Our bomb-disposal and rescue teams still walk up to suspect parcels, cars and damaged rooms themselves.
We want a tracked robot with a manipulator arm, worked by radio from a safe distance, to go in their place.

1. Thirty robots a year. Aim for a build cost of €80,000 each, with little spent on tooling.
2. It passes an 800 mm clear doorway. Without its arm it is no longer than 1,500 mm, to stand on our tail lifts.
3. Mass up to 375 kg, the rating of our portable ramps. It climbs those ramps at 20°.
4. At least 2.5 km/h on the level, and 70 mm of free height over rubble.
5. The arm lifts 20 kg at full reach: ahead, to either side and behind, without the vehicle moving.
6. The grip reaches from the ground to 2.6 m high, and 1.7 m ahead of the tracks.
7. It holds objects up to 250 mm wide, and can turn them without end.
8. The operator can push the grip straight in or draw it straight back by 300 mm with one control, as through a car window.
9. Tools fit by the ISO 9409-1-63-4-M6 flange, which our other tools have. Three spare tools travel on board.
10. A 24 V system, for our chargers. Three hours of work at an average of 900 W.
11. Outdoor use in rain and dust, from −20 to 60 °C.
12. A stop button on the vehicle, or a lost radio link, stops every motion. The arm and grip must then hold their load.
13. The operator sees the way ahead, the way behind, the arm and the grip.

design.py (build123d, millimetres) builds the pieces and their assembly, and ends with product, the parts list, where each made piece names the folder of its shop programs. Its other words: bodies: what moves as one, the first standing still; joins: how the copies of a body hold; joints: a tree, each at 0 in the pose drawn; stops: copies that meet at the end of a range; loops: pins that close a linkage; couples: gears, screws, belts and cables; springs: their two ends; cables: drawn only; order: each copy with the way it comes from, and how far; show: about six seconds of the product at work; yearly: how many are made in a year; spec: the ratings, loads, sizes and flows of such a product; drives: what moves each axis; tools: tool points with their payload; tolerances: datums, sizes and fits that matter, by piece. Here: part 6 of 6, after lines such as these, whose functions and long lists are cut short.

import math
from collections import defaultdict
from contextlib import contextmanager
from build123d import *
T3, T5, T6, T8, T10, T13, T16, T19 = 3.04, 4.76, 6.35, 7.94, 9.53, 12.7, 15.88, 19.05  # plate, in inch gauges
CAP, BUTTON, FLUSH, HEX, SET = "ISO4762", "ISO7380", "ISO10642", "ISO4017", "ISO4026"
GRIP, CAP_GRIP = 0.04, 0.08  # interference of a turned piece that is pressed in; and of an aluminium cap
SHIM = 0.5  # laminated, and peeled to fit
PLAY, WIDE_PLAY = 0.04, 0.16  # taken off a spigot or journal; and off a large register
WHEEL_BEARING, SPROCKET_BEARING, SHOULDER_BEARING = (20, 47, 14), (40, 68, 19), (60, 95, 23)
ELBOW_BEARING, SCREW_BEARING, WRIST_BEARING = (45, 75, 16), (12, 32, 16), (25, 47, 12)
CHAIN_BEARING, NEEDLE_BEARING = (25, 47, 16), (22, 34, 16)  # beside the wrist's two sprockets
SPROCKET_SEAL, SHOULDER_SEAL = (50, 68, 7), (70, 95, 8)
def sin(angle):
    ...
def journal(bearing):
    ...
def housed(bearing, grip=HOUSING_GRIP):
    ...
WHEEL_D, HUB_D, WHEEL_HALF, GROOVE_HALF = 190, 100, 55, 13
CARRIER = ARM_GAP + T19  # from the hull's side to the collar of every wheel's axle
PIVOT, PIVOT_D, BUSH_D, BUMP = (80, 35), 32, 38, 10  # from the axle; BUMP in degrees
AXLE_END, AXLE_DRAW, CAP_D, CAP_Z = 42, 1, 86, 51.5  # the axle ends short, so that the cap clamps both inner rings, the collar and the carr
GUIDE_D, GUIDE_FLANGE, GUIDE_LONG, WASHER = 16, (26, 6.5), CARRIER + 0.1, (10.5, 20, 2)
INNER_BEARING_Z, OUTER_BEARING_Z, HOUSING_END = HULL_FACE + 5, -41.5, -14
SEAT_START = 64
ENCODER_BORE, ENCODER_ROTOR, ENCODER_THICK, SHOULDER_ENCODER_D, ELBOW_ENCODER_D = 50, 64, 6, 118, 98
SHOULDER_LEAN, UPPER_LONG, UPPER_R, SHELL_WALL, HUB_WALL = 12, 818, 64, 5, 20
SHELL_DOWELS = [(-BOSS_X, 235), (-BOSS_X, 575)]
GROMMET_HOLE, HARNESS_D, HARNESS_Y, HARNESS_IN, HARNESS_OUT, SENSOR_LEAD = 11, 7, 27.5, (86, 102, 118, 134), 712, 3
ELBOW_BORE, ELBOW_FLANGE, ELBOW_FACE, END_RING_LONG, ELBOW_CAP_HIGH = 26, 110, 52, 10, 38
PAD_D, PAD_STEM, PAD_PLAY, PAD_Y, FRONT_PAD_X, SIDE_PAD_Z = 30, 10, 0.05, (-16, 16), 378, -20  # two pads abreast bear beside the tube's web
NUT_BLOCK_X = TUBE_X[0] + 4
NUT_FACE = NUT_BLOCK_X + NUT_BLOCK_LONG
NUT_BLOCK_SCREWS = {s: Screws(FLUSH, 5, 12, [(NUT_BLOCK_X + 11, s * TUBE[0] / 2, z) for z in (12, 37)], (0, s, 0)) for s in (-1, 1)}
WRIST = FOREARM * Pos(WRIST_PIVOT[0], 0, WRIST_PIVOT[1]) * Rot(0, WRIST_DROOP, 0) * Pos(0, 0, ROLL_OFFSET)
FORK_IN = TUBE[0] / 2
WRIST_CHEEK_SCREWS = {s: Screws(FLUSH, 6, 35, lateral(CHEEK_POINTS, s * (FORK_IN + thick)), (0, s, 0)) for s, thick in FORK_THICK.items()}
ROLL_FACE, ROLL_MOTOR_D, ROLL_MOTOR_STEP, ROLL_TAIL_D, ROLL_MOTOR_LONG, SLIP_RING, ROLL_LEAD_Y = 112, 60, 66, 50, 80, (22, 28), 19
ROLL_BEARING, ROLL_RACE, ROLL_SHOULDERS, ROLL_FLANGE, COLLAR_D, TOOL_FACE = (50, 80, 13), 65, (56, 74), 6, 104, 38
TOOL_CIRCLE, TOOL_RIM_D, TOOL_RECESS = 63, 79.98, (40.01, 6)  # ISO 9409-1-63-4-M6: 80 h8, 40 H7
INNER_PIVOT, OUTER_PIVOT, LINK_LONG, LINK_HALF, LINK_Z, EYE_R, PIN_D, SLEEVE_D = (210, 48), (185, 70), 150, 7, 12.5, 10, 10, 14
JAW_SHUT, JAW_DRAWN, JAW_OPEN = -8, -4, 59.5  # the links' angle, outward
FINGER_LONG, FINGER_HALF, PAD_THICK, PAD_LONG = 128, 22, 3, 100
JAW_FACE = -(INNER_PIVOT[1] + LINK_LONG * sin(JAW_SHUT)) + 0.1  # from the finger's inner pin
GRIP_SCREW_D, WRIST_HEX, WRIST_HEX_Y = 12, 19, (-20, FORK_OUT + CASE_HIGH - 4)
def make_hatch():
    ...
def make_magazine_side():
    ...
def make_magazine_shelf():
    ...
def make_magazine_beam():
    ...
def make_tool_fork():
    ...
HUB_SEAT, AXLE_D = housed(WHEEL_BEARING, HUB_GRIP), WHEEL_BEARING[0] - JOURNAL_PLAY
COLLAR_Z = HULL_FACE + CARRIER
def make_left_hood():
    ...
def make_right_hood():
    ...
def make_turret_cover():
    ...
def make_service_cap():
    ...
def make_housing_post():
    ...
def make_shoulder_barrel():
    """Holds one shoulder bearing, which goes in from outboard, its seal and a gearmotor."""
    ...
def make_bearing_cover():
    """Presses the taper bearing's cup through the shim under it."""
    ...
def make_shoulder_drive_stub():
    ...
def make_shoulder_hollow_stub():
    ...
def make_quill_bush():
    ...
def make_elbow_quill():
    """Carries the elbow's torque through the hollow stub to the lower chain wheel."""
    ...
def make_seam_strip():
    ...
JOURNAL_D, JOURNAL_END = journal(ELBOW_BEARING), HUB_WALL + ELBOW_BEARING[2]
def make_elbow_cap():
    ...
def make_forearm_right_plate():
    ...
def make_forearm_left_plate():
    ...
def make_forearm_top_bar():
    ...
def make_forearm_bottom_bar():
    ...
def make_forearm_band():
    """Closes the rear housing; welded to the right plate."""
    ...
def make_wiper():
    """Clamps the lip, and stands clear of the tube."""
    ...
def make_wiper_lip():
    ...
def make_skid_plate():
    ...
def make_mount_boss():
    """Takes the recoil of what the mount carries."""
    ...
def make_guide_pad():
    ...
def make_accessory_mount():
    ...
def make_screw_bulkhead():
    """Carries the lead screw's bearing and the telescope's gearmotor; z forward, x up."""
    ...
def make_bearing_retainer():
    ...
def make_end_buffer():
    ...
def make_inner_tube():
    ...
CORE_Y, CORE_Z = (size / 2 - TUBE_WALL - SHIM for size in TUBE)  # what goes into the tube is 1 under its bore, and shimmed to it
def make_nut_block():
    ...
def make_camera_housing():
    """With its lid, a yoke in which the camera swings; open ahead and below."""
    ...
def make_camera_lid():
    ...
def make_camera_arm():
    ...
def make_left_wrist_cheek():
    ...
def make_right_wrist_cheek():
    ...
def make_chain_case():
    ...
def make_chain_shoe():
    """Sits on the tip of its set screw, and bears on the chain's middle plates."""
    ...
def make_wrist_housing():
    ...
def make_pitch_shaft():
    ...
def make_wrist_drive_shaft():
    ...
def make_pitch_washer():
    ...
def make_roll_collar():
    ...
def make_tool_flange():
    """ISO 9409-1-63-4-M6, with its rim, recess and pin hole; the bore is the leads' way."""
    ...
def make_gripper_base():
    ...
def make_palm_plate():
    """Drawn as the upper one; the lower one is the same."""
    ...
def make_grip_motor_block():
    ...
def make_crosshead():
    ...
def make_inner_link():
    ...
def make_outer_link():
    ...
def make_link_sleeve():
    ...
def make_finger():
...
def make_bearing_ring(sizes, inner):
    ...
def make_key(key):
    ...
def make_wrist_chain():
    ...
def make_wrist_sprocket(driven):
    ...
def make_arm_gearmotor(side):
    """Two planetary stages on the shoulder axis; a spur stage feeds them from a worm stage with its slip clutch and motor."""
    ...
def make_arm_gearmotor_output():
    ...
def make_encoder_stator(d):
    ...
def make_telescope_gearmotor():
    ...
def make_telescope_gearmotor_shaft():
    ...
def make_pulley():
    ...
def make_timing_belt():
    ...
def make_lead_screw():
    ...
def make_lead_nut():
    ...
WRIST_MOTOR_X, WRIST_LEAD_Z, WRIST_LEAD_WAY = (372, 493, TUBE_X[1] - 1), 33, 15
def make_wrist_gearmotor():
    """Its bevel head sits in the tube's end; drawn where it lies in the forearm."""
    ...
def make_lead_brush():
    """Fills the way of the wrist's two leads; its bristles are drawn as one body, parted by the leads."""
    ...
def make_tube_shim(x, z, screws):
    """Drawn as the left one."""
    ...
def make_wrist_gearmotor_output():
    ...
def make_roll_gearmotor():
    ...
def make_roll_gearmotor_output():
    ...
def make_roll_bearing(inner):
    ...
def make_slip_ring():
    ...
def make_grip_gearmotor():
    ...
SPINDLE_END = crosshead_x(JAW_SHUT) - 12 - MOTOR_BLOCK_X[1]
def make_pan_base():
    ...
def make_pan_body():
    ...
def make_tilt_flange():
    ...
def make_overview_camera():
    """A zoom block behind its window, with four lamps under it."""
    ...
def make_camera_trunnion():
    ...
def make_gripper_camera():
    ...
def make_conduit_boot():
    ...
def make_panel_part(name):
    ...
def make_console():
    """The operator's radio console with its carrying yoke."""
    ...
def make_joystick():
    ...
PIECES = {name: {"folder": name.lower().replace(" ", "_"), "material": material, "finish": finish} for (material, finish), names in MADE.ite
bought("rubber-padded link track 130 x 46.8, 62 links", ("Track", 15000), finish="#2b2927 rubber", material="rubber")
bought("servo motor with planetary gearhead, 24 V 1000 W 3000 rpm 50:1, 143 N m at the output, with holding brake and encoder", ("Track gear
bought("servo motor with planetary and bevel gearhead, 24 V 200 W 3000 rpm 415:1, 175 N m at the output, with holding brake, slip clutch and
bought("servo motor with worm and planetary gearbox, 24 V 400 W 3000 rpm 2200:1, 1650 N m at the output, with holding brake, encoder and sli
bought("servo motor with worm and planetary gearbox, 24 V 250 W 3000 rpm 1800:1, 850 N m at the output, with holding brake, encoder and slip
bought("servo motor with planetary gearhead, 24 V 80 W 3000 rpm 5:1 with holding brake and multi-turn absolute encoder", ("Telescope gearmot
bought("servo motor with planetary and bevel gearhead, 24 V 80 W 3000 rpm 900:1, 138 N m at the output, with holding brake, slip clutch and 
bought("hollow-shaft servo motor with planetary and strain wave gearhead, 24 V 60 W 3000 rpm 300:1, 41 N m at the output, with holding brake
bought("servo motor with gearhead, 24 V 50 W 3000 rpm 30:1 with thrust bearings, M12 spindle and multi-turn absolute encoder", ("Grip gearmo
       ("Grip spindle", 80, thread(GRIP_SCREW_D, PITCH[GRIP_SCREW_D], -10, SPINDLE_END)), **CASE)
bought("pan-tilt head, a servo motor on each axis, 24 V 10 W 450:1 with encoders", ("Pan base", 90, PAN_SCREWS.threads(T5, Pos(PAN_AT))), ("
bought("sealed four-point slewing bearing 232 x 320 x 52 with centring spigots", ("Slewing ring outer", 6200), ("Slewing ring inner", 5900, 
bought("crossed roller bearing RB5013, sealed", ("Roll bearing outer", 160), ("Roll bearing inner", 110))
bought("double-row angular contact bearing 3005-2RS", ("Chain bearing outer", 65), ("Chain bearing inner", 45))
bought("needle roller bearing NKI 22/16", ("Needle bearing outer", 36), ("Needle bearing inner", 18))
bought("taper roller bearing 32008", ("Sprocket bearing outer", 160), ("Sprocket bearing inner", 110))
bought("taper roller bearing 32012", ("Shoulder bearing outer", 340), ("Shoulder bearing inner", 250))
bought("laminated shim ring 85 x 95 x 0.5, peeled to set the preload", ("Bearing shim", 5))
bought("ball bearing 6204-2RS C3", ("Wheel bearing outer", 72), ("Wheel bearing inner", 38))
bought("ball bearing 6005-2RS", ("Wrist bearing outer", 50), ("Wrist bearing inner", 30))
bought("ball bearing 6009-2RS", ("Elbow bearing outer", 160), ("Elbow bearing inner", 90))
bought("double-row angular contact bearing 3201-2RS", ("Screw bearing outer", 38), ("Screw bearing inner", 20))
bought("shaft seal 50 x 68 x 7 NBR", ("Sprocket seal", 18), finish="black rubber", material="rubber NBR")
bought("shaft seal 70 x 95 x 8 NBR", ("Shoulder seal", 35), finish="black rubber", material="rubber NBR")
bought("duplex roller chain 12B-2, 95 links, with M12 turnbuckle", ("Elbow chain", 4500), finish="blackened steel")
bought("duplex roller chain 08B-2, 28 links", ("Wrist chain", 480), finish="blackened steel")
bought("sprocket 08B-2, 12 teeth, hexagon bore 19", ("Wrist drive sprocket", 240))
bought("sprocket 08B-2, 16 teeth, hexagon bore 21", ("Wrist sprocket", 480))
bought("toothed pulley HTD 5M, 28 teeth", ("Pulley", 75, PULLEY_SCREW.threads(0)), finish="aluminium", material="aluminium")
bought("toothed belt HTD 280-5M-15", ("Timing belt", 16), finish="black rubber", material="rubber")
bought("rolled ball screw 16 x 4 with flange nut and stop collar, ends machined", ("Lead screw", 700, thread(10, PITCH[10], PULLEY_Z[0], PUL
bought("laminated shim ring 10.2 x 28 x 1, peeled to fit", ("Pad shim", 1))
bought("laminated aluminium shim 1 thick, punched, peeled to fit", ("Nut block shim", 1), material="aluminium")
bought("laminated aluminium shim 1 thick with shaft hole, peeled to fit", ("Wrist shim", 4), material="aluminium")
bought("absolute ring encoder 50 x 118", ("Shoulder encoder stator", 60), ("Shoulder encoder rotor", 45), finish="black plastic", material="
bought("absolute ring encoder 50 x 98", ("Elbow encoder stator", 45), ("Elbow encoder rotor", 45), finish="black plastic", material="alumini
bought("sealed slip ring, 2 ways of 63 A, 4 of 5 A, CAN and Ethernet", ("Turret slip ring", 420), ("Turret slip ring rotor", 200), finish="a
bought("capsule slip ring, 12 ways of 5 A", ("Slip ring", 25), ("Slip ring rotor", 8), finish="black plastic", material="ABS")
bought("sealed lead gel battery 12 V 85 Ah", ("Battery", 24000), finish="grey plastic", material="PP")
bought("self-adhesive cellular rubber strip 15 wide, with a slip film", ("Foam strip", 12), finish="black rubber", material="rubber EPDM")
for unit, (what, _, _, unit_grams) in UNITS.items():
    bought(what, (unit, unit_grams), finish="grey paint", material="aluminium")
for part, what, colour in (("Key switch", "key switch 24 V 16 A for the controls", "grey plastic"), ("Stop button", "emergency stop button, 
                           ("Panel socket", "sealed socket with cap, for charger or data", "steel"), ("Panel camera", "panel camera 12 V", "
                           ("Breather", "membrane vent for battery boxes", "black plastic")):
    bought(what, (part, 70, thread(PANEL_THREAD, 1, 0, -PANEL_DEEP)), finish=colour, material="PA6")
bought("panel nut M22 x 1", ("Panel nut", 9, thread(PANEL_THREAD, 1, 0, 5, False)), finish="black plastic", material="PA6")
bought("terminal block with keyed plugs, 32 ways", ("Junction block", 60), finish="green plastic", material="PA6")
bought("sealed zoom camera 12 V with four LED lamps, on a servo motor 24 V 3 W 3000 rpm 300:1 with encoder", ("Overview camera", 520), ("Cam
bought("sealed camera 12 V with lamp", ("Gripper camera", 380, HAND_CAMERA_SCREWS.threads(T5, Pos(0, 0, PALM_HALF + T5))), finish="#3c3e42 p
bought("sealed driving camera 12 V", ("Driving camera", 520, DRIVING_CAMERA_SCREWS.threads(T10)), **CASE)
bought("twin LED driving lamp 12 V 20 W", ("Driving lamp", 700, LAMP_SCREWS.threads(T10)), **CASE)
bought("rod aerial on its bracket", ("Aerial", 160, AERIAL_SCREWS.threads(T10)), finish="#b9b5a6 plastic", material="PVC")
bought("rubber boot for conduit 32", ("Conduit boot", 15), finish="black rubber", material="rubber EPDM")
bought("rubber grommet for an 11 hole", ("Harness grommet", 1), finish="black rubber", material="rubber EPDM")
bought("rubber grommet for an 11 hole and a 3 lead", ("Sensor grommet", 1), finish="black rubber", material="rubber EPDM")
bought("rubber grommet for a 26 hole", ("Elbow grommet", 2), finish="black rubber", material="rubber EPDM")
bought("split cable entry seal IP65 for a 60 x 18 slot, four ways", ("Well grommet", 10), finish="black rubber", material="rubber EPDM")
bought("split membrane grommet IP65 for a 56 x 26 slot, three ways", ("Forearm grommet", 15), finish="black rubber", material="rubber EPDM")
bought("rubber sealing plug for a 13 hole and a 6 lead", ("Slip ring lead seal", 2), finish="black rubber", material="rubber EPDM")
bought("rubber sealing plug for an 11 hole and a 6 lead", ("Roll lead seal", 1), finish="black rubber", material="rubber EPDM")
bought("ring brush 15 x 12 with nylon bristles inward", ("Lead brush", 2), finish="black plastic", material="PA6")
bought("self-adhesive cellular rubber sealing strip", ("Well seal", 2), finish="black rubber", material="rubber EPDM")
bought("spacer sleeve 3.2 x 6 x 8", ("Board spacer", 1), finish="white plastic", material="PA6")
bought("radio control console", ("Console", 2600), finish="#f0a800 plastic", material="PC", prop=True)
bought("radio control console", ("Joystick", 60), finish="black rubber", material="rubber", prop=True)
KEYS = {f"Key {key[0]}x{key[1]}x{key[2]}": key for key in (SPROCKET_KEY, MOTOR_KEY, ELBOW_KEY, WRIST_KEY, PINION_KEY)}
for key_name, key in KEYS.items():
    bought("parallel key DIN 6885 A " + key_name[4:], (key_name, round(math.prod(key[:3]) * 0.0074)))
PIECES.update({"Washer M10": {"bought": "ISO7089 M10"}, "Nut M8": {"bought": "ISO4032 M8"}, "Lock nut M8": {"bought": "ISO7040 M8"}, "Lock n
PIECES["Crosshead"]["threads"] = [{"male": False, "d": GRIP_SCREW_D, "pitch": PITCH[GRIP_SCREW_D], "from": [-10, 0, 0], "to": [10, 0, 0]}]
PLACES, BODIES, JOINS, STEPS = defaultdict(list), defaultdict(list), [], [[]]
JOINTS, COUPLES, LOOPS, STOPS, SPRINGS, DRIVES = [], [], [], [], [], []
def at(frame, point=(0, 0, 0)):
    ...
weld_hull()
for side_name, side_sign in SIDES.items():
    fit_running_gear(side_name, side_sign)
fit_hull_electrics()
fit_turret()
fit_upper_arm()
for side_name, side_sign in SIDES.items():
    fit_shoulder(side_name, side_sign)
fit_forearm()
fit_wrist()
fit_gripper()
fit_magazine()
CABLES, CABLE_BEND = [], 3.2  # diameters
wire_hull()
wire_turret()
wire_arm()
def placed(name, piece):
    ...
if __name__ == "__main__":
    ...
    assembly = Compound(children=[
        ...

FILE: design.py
        *placed("Elbow grommet", make_grommet(ELBOW_BORE, END_RING_LONG, ELBOW_BORE - 3)),  # Elbow grommet
        *placed("Harness grommet", make_grommet(GROMMET_HOLE, SHELL_WALL, HARNESS_D)),  # Harness grommet
        *placed("Sensor grommet", make_grommet(GROMMET_HOLE, SHELL_WALL, SENSOR_LEAD)),  # Sensor grommet
        *placed("Elbow encoder stator", make_encoder_stator(ELBOW_ENCODER_D)),  # Elbow encoder stator
        *placed("Elbow encoder rotor", make_ring(ENCODER_BORE, ENCODER_ROTOR, ENCODER_THICK)),  # Elbow encoder rotor
        *placed("Elbow cap", make_elbow_cap()),  # Elbow cap
        *placed("Seam strip", make_seam_strip()),  # Seam strip
        *placed("Shoulder hollow stub", make_shoulder_hollow_stub()),  # Shoulder hollow stub
        *placed("Shoulder barrel", make_shoulder_barrel()),  # Shoulder barrel
        *placed("Bearing shim", make_ring(85, SHOULDER_BEARING[1] - 0.2, SHIM)),  # Bearing shim
        *placed("Bearing cover", make_bearing_cover()),  # Bearing cover
        *placed("Shoulder bearing outer", make_bearing_ring(SHOULDER_BEARING, False)),  # Shoulder bearing outer
        *placed("Shoulder bearing inner", make_bearing_ring(SHOULDER_BEARING, True)),  # Shoulder bearing inner
        *placed("Shoulder seal", make_ring(*SHOULDER_SEAL)),  # Shoulder seal
        *placed("Quill bush", make_quill_bush()),  # Quill bush
        *placed("Shoulder encoder stator", make_encoder_stator(SHOULDER_ENCODER_D)),  # Shoulder encoder stator
        *placed("Shoulder encoder rotor", make_ring(ENCODER_BORE, ENCODER_ROTOR, ENCODER_THICK)),  # Shoulder encoder rotor
        *placed("Elbow quill", make_elbow_quill()),  # Elbow quill
        *placed("Elbow gearmotor", make_arm_gearmotor(-1)),  # Elbow gearmotor
        *placed("Elbow gearmotor output", make_arm_gearmotor_output()),  # Elbow gearmotor output
        *placed("Left hood", make_left_hood()),  # Left hood
        *placed("Conduit boot", make_conduit_boot()),  # Conduit boot
        *placed("Turret cover", make_turret_cover()),  # Turret cover
        *placed("Service cap", make_service_cap()),  # Service cap
        *placed("Shoulder drive stub", make_shoulder_drive_stub()),  # Shoulder drive stub
        *placed("Shoulder gearmotor", make_arm_gearmotor(1)),  # Shoulder gearmotor
        *placed("Shoulder gearmotor output", make_arm_gearmotor_output()),  # Shoulder gearmotor output
        *placed("Right hood", make_right_hood()),  # Right hood
        *placed("Forearm right plate", make_forearm_right_plate()),  # Forearm right plate
        *placed("Forearm band", make_forearm_band()),  # Forearm band
        *placed("Pan base", make_pan_base()),  # Pan base
        *placed("Pan body", make_pan_body()),  # Pan body
        *placed("Tilt flange", make_tilt_flange()),  # Tilt flange
        *placed("Housing post", make_housing_post()),  # Housing post
        *placed("Forearm top bar", make_forearm_top_bar()),  # Forearm top bar
        *placed("Guide pad", make_guide_pad()),  # Guide pad
        *placed("Pad shim", make_ring(PAD_STEM + 0.2, PAD_D - 2, SHIM)),  # Pad shim
        *placed("Forearm bottom bar", make_forearm_bottom_bar()),  # Forearm bottom bar
        *placed("Nut block", make_nut_block()),  # Nut block
        *placed("Nut block shim", make_tube_shim((NUT_BLOCK_X, NUT_FACE), (7, CORE_Z - 2), NUT_BLOCK_SCREWS[1])),  # Nut block shim
        *placed("Lead screw", make_lead_screw()),  # Lead screw
        *placed("Lead nut", make_lead_nut()),  # Lead nut
        *placed("Inner tube", make_inner_tube()),  # Inner tube
        *placed("Screw bulkhead", make_screw_bulkhead()),  # Screw bulkhead
        *placed("Screw bearing outer", make_bearing_ring(SCREW_BEARING, False)),  # Screw bearing outer
        *placed("Screw bearing inner", make_bearing_ring(SCREW_BEARING, True)),  # Screw bearing inner
        *placed("Bearing retainer", make_bearing_retainer()),  # Bearing retainer
        *placed("End buffer", make_end_buffer()),  # End buffer
        *placed("Telescope gearmotor", make_telescope_gearmotor()),  # Telescope gearmotor
        *placed("Telescope gearmotor shaft", make_telescope_gearmotor_shaft()),  # Telescope gearmotor shaft
        *placed("Pulley", make_pulley()),  # Pulley
        *placed("Timing belt", make_timing_belt()),  # Timing belt
        *placed("Forearm left plate", make_forearm_left_plate()),  # Forearm left plate
        *placed("Accessory mount", make_accessory_mount()),  # Accessory mount
        *placed("Mount boss", make_mount_boss()),  # Mount boss
        *placed("Wiper", make_wiper()),  # Wiper
        *placed("Skid plate", make_skid_plate()),  # Skid plate
        *placed("Wiper lip", make_wiper_lip()),  # Wiper lip
        *placed("Camera housing", make_camera_housing()),  # Camera housing
        *placed("Overview camera", make_overview_camera()),  # Overview camera
        *placed("Camera trunnion", make_camera_trunnion()),  # Camera trunnion
        *placed("Camera lid", make_camera_lid()),  # Camera lid
        *placed("Camera arm", make_camera_arm()),  # Camera arm
        *placed("Wrist gearmotor", make_wrist_gearmotor()),  # Wrist gearmotor
        *placed("Wrist gearmotor output", make_wrist_gearmotor_output()),  # Wrist gearmotor output
        *placed("Wrist shim", make_tube_shim(WRIST_MOTOR_X[1:], (2 - CORE_Z, 10), WRIST_CHEEK_SCREWS[1])),  # Wrist shim
        *placed("Lead brush", make_lead_brush()),  # Lead brush
        *placed("Right wrist cheek", make_right_wrist_cheek()),  # Right wrist cheek
        *placed("Pitch shaft", make_pitch_shaft()),  # Pitch shaft
        *placed("Key 8x7x56", make_key(KEYS["Key 8x7x56"])),  # Key 8x7x56
        *placed("Wrist housing", make_wrist_housing()),  # Wrist housing
        *placed("Slip ring", make_slip_ring()),  # Slip ring
        *placed("Slip ring rotor", make_rod(12 - PLAY, -ROLL_MOTOR_LONG - 12, 14 - ROLL_MOTOR_LONG)),  # Slip ring rotor
        *placed("Roll gearmotor", make_roll_gearmotor()),  # Roll gearmotor
        *placed("Roll gearmotor output", make_roll_gearmotor_output()),  # Roll gearmotor output
        *placed("Roll bearing outer", make_roll_bearing(False)),  # Roll bearing outer
        *placed("Roll bearing inner", make_roll_bearing(True)),  # Roll bearing inner
        *placed("Roll collar", make_roll_collar()),  # Roll collar
        *placed("Tool flange", make_tool_flange()),  # Tool flange
        *placed("Left wrist cheek", make_left_wrist_cheek()),  # Left wrist cheek
        *placed("Wrist bearing outer", make_bearing_ring(WRIST_BEARING, False)),  # Wrist bearing outer
        *placed("Wrist bearing inner", make_bearing_ring(WRIST_BEARING, True)),  # Wrist bearing inner
        *placed("Chain bearing outer", make_bearing_ring(CHAIN_BEARING, False)),  # Chain bearing outer
        *placed("Chain bearing inner", make_bearing_ring(CHAIN_BEARING, True)),  # Chain bearing inner
        *placed("Needle bearing outer", make_bearing_ring(NEEDLE_BEARING, False)),  # Needle bearing outer
        *placed("Needle bearing inner", make_bearing_ring(NEEDLE_BEARING, True)),  # Needle bearing inner
        *placed("Wrist sprocket", make_wrist_sprocket(True)),  # Wrist sprocket
        *placed("Pitch washer", make_pitch_washer()),  # Pitch washer
        *placed("Wrist drive shaft", make_wrist_drive_shaft()),  # Wrist drive shaft
        *placed("Wrist drive sprocket", make_wrist_sprocket(False)),  # Wrist drive sprocket
        *placed("Wrist chain", make_wrist_chain()),  # Wrist chain
        *placed("Chain case", make_chain_case()),  # Chain case
        *placed("Chain shoe", make_chain_shoe()),  # Chain shoe
        *placed("Gripper base", make_gripper_base()),  # Gripper base
        *placed("Palm plate", make_palm_plate()),  # Palm plate
        *placed("Inner link", make_inner_link()),  # Inner link
        *placed("Link sleeve", make_link_sleeve()),  # Link sleeve
        *placed("Outer link", make_outer_link()),  # Outer link
        *placed("Grip motor block", make_grip_motor_block()),  # Grip motor block
        *placed("Grip gearmotor", make_grip_gearmotor()),  # Grip gearmotor
        *placed("Grip spindle", make_rod(GRIP_SCREW_D, SPINDLE_END, 14)),  # Grip spindle
        *placed("Crosshead", make_crosshead()),  # Crosshead
        *placed("Finger", make_finger()),  # Finger
        *placed("Jaw pad", make_jaw_pad()),  # Jaw pad
        *placed("Gripper camera", make_gripper_camera()),  # Gripper camera
        *placed("Hatch", make_hatch()),  # Hatch
        *placed("Breather", make_panel_part("Breather")),  # Breather
        *placed("Magazine side", make_magazine_side()),  # Magazine side
        *placed("Magazine shelf", make_magazine_shelf()),  # Magazine shelf
        *placed("Magazine beam", make_magazine_beam()),  # Magazine beam
        *placed("Tool fork", make_tool_fork()),  # Tool fork
        *placed("Console", make_console()),  # Console
        *placed("Joystick", make_joystick()),  # Joystick
        *placed("Lock nut M10", make_lock_nut(10, 16, 8.4, 11.4)),  # Lock nut M10
        *placed("Lock nut M8", make_lock_nut(8, 13, 6.8, 9.2)),  # Lock nut M8
        *placed("Nut M8", make_nut(8, 13, 6.8)),  # Nut M8
        *placed("Washer M10", make_ring(*WASHER)),  # Washer M10
        *placed("Button screw M10x30 with thread lock", make_screw(BUTTON, 10, 30)),  # Button screw M10x30 with thread lock
        *placed("Button screw M4x10 with thread lock", make_screw(BUTTON, 4, 10)),  # Button screw M4x10 with thread lock
        *placed("Button screw M4x12 with thread lock", make_screw(BUTTON, 4, 12)),  # Button screw M4x12 with thread lock
        *placed("Button screw M4x16 with thread lock", make_screw(BUTTON, 4, 16)),  # Button screw M4x16 with thread lock
        *placed("Button screw M4x20 with thread lock", make_screw(BUTTON, 4, 20)),  # Button screw M4x20 with thread lock
        *placed("Button screw M4x6 with thread lock", make_screw(BUTTON, 4, 6)),  # Button screw M4x6 with thread lock
        *placed("Button screw M4x8 with thread lock", make_screw(BUTTON, 4, 8)),  # Button screw M4x8 with thread lock
        *placed("Button screw M5x12 with thread lock", make_screw(BUTTON, 5, 12)),  # Button screw M5x12 with thread lock
        *placed("Button screw M5x16 with thread lock", make_screw(BUTTON, 5, 16)),  # Button screw M5x16 with thread lock
        *placed("Button screw M5x20 with thread lock", make_screw(BUTTON, 5, 20)),  # Button screw M5x20 with thread lock
        *placed("Button screw M5x45 with thread lock", make_screw(BUTTON, 5, 45)),  # Button screw M5x45 with thread lock
        *placed("Button screw M6x12 with thread lock", make_screw(BUTTON, 6, 12)),  # Button screw M6x12 with thread lock
        *placed("Button screw M6x16 with thread lock", make_screw(BUTTON, 6, 16)),  # Button screw M6x16 with thread lock
        *placed("Button screw M6x20 with thread lock", make_screw(BUTTON, 6, 20)),  # Button screw M6x20 with thread lock
        *placed("Button screw M6x25 with thread lock", make_screw(BUTTON, 6, 25)),  # Button screw M6x25 with thread lock
        *placed("Button screw M8x10 with thread lock", make_screw(BUTTON, 8, 10)),  # Button screw M8x10 with thread lock
        *placed("Button screw M8x25 with thread lock", make_screw(BUTTON, 8, 25)),  # Button screw M8x25 with thread lock
        *placed("Button screw M8x35 with thread lock", make_screw(BUTTON, 8, 35)),  # Button screw M8x35 with thread lock
        *placed("Cap screw M3x10 with thread lock", make_screw(CAP, 3, 10)),  # Cap screw M3x10 with thread lock
        *placed("Cap screw M3x16 with thread lock", make_screw(CAP, 3, 16)),  # Cap screw M3x16 with thread lock
        *placed("Cap screw M3x8 with thread lock", make_screw(CAP, 3, 8)),  # Cap screw M3x8 with thread lock
        *placed("Cap screw M4x10 with thread lock", make_screw(CAP, 4, 10)),  # Cap screw M4x10 with thread lock
        *placed("Cap screw M4x16 with thread lock", make_screw(CAP, 4, 16)),  # Cap screw M4x16 with thread lock
        *placed("Cap screw M4x40 with thread lock", make_screw(CAP, 4, 40)),  # Cap screw M4x40 with thread lock
        *placed("Cap screw M5x10 with thread lock", make_screw(CAP, 5, 10)),  # Cap screw M5x10 with thread lock
        *placed("Cap screw M5x12 with thread lock", make_screw(CAP, 5, 12)),  # Cap screw M5x12 with thread lock
        *placed("Cap screw M5x16 with thread lock", make_screw(CAP, 5, 16)),  # Cap screw M5x16 with thread lock
        *placed("Cap screw M5x20 with thread lock", make_screw(CAP, 5, 20)),  # Cap screw M5x20 with thread lock
        *placed("Cap screw M5x25 with thread lock", make_screw(CAP, 5, 25)),  # Cap screw M5x25 with thread lock
        *placed("Cap screw M5x35 with thread lock", make_screw(CAP, 5, 35)),  # Cap screw M5x35 with thread lock
        *placed("Cap screw M6x25 with thread lock", make_screw(CAP, 6, 25)),  # Cap screw M6x25 with thread lock
        *placed("Cap screw M6x30 with thread lock", make_screw(CAP, 6, 30)),  # Cap screw M6x30 with thread lock
        *placed("Cap screw M6x50 with thread lock", make_screw(CAP, 6, 50)),  # Cap screw M6x50 with thread lock
        *placed("Cap screw M8x130 with thread lock", make_screw(CAP, 8, 130)),  # Cap screw M8x130 with thread lock
        *placed("Cap screw M8x20 with thread lock", make_screw(CAP, 8, 20)),  # Cap screw M8x20 with thread lock
        *placed("Cap screw M8x30 with thread lock", make_screw(CAP, 8, 30)),  # Cap screw M8x30 with thread lock
        *placed("Cap screw M8x35 with thread lock", make_screw(CAP, 8, 35)),  # Cap screw M8x35 with thread lock
        *placed("Cap screw M8x45 with thread lock", make_screw(CAP, 8, 45)),  # Cap screw M8x45 with thread lock
        *placed("Countersunk screw M10x25 with thread lock", make_screw(FLUSH, 10, 25)),  # Countersunk screw M10x25 with thread lock
        *placed("Countersunk screw M10x40 with thread lock", make_screw(FLUSH, 10, 40)),  # Countersunk screw M10x40 with thread lock
        *placed("Countersunk screw M5x12 with thread lock", make_screw(FLUSH, 5, 12)),  # Countersunk screw M5x12 with thread lock
        *placed("Countersunk screw M5x16 with thread lock", make_screw(FLUSH, 5, 16)),  # Countersunk screw M5x16 with thread lock
        *placed("Countersunk screw M6x16 with thread lock", make_screw(FLUSH, 6, 16)),  # Countersunk screw M6x16 with thread lock
        *placed("Countersunk screw M6x35 with thread lock", make_screw(FLUSH, 6, 35)),  # Countersunk screw M6x35 with thread lock
        *placed("Countersunk screw M8x16 with thread lock", make_screw(FLUSH, 8, 16)),  # Countersunk screw M8x16 with thread lock
        *placed("Countersunk screw M8x20 with thread lock", make_screw(FLUSH, 8, 20)),  # Countersunk screw M8x20 with thread lock
        *placed("Countersunk screw M8x30 with thread lock", make_screw(FLUSH, 8, 30)),  # Countersunk screw M8x30 with thread lock
        *placed("Dowel 10x30", make_rod(10, 0, 30)),  # Dowel 10x30
        *placed("Dowel 10x40", make_rod(10, 0, 40)),  # Dowel 10x40
        *placed("Dowel 10x65", make_rod(10, 0, 65)),  # Dowel 10x65
        *placed("Dowel 10x70", make_rod(10, 0, 70)),  # Dowel 10x70
        *placed("Dowel 12x28", make_rod(12, 0, 28)),  # Dowel 12x28
        *placed("Dowel 4x12", make_rod(4, 0, 12)),  # Dowel 4x12
        *placed("Dowel 6x20", make_rod(6, 0, 20)),  # Dowel 6x20
        *placed("Dowel 8x18", make_rod(8, 0, 18)),  # Dowel 8x18
        *placed("Dowel 8x24", make_rod(8, 0, 24)),  # Dowel 8x24
        *placed("Dowel 8x40", make_rod(8, 0, 40)),  # Dowel 8x40
        *placed("Hexagon bolt M10x35 with thread lock", make_screw(HEX, 10, 35)),  # Hexagon bolt M10x35 with thread lock
        *placed("Hexagon bolt M8x60 with thread lock", make_screw(HEX, 8, 60)),  # Hexagon bolt M8x60 with thread lock
        *placed("Set screw M4x6 with thread lock", make_screw(SET, 4, 6)),  # Set screw M4x6 with thread lock
        *placed("Set screw M6x16 with thread lock", make_screw(SET, 6, 16)),  # Set screw M6x16 with thread lock
    ])

GRIP_POINT = at(WRIST, (INNER_PIVOT[0] + LINK_LONG + FINGER_LONG - PAD_LONG / 2, INNER_PIVOT[1] + LINK_LONG * sin(JAW_DRAWN) + JAW_FACE, 0))
SEATS = {  # diameter and place along the axis of the turned seats whose fit matters, pressed or sliding
    "Wheel axle": [(20 + GRIP, COLLAR_Z - T19 / 2), (AXLE_D, 0)],
    "Wheel hub": [(HUB_SEAT, 5 - WHEEL_HALF), (HUB_SEAT, AXLE_END - 5)],
    "Arm bush": [(BUSH_D + GRIP, CARRIER / 2)],
    "Sprocket shaft": [(journal(SPROCKET_BEARING), INNER_BEARING_Z + 5)],
    "Drive housing": [(housed(SPROCKET_BEARING), z + 5) for z in (INNER_BEARING_Z, OUTER_BEARING_Z)],
    "Shoulder drive stub": [(journal(SHOULDER_BEARING), SEAT_START + 5)],
    "Shoulder hollow stub": [(journal(SHOULDER_BEARING), SEAT_START + 5)],
    "Lower chain wheel": [(JOURNAL_D, side * (HUB_WALL + 5)) for side in (-1, 1)],
    "Elbow shaft": [(JOURNAL_D, HUB_WALL + 5)],
    "Pitch shaft": [(journal(WRIST_BEARING), FORK_IN + 5)],
    "Tool flange": [(TOOL_RECESS[0], TOOL_FACE - 3)],
}
TOLERANCES = {piece: {"features": [{"at": [0, 0, z], "d": d, "size": [-0.01, 0.01]} for d, z in seats]} for piece, seats in SEATS.items()}
TOLERANCES["Shoulder barrel"] = {"features": [{"at": [0, 0, SEAT_START + 5], "d": housed(SHOULDER_BEARING), "size": [-0.025, 0.005]}]}
for shell_name, shell_side in (("Left shell", -1), ("Right shell", 1)):
    TOLERANCES[shell_name] = {"features": [{"at": [x, shell_side * 5, z], "position": 0.04} for x, z in SHELL_DOWELS]}
product = {
    "name": "Tracked bomb-disposal and rescue robot with telescopic arm",
    "yearly": 30,
    "pieces": PIECES,
    "bodies": dict(BODIES),
    "joins": JOINS,
    "joints": JOINTS,
    "stops": STOPS,
    "loops": LOOPS,
    "couples": COUPLES,
    "springs": SPRINGS,
    "drives": DRIVES,
    "tools": [{"on": "Jaw pad-1", "at": GRIP_POINT, "payload_kg": 20}],
    "cables": CABLES,
    "order": STEPS[0],
    "show": [
        {"move": {"left track": 240, "right track": 240, "camera tilt": 70, "camera pitch": 80, "turret": 25}, "seconds": 1.2},
        {"move": {"turret": 0, "shoulder": -62, "elbow": 30, "telescope": 170, "wrist pitch": 10, "jaws": 30, "camera pan": 0, "camera pitch": 120}, "seconds": 1.6},
        {"move": {"jaws": 2}, "seconds": 0.6},
        {"move": {"shoulder": -10, "elbow": 45, "telescope": 290, "wrist pitch": 30, "roll": 180, "camera pan": 40}, "seconds": 1.5},
        {"move": {"turret": -70, "telescope": -60, "left track": -120, "right track": 600, "camera pan": -30, "camera pitch": 100}, "seconds": 1.5},
    ],
    "tolerances": TOLERANCES,
    "spec": {"grams": 375000, "size": [None, 685, None], "volts": 24, "watts": 900, "run_hours": 3, "use": "vehicle, outdoor", "celsius": [-20, 60]},  # as drawn it is a seventh heavier
}
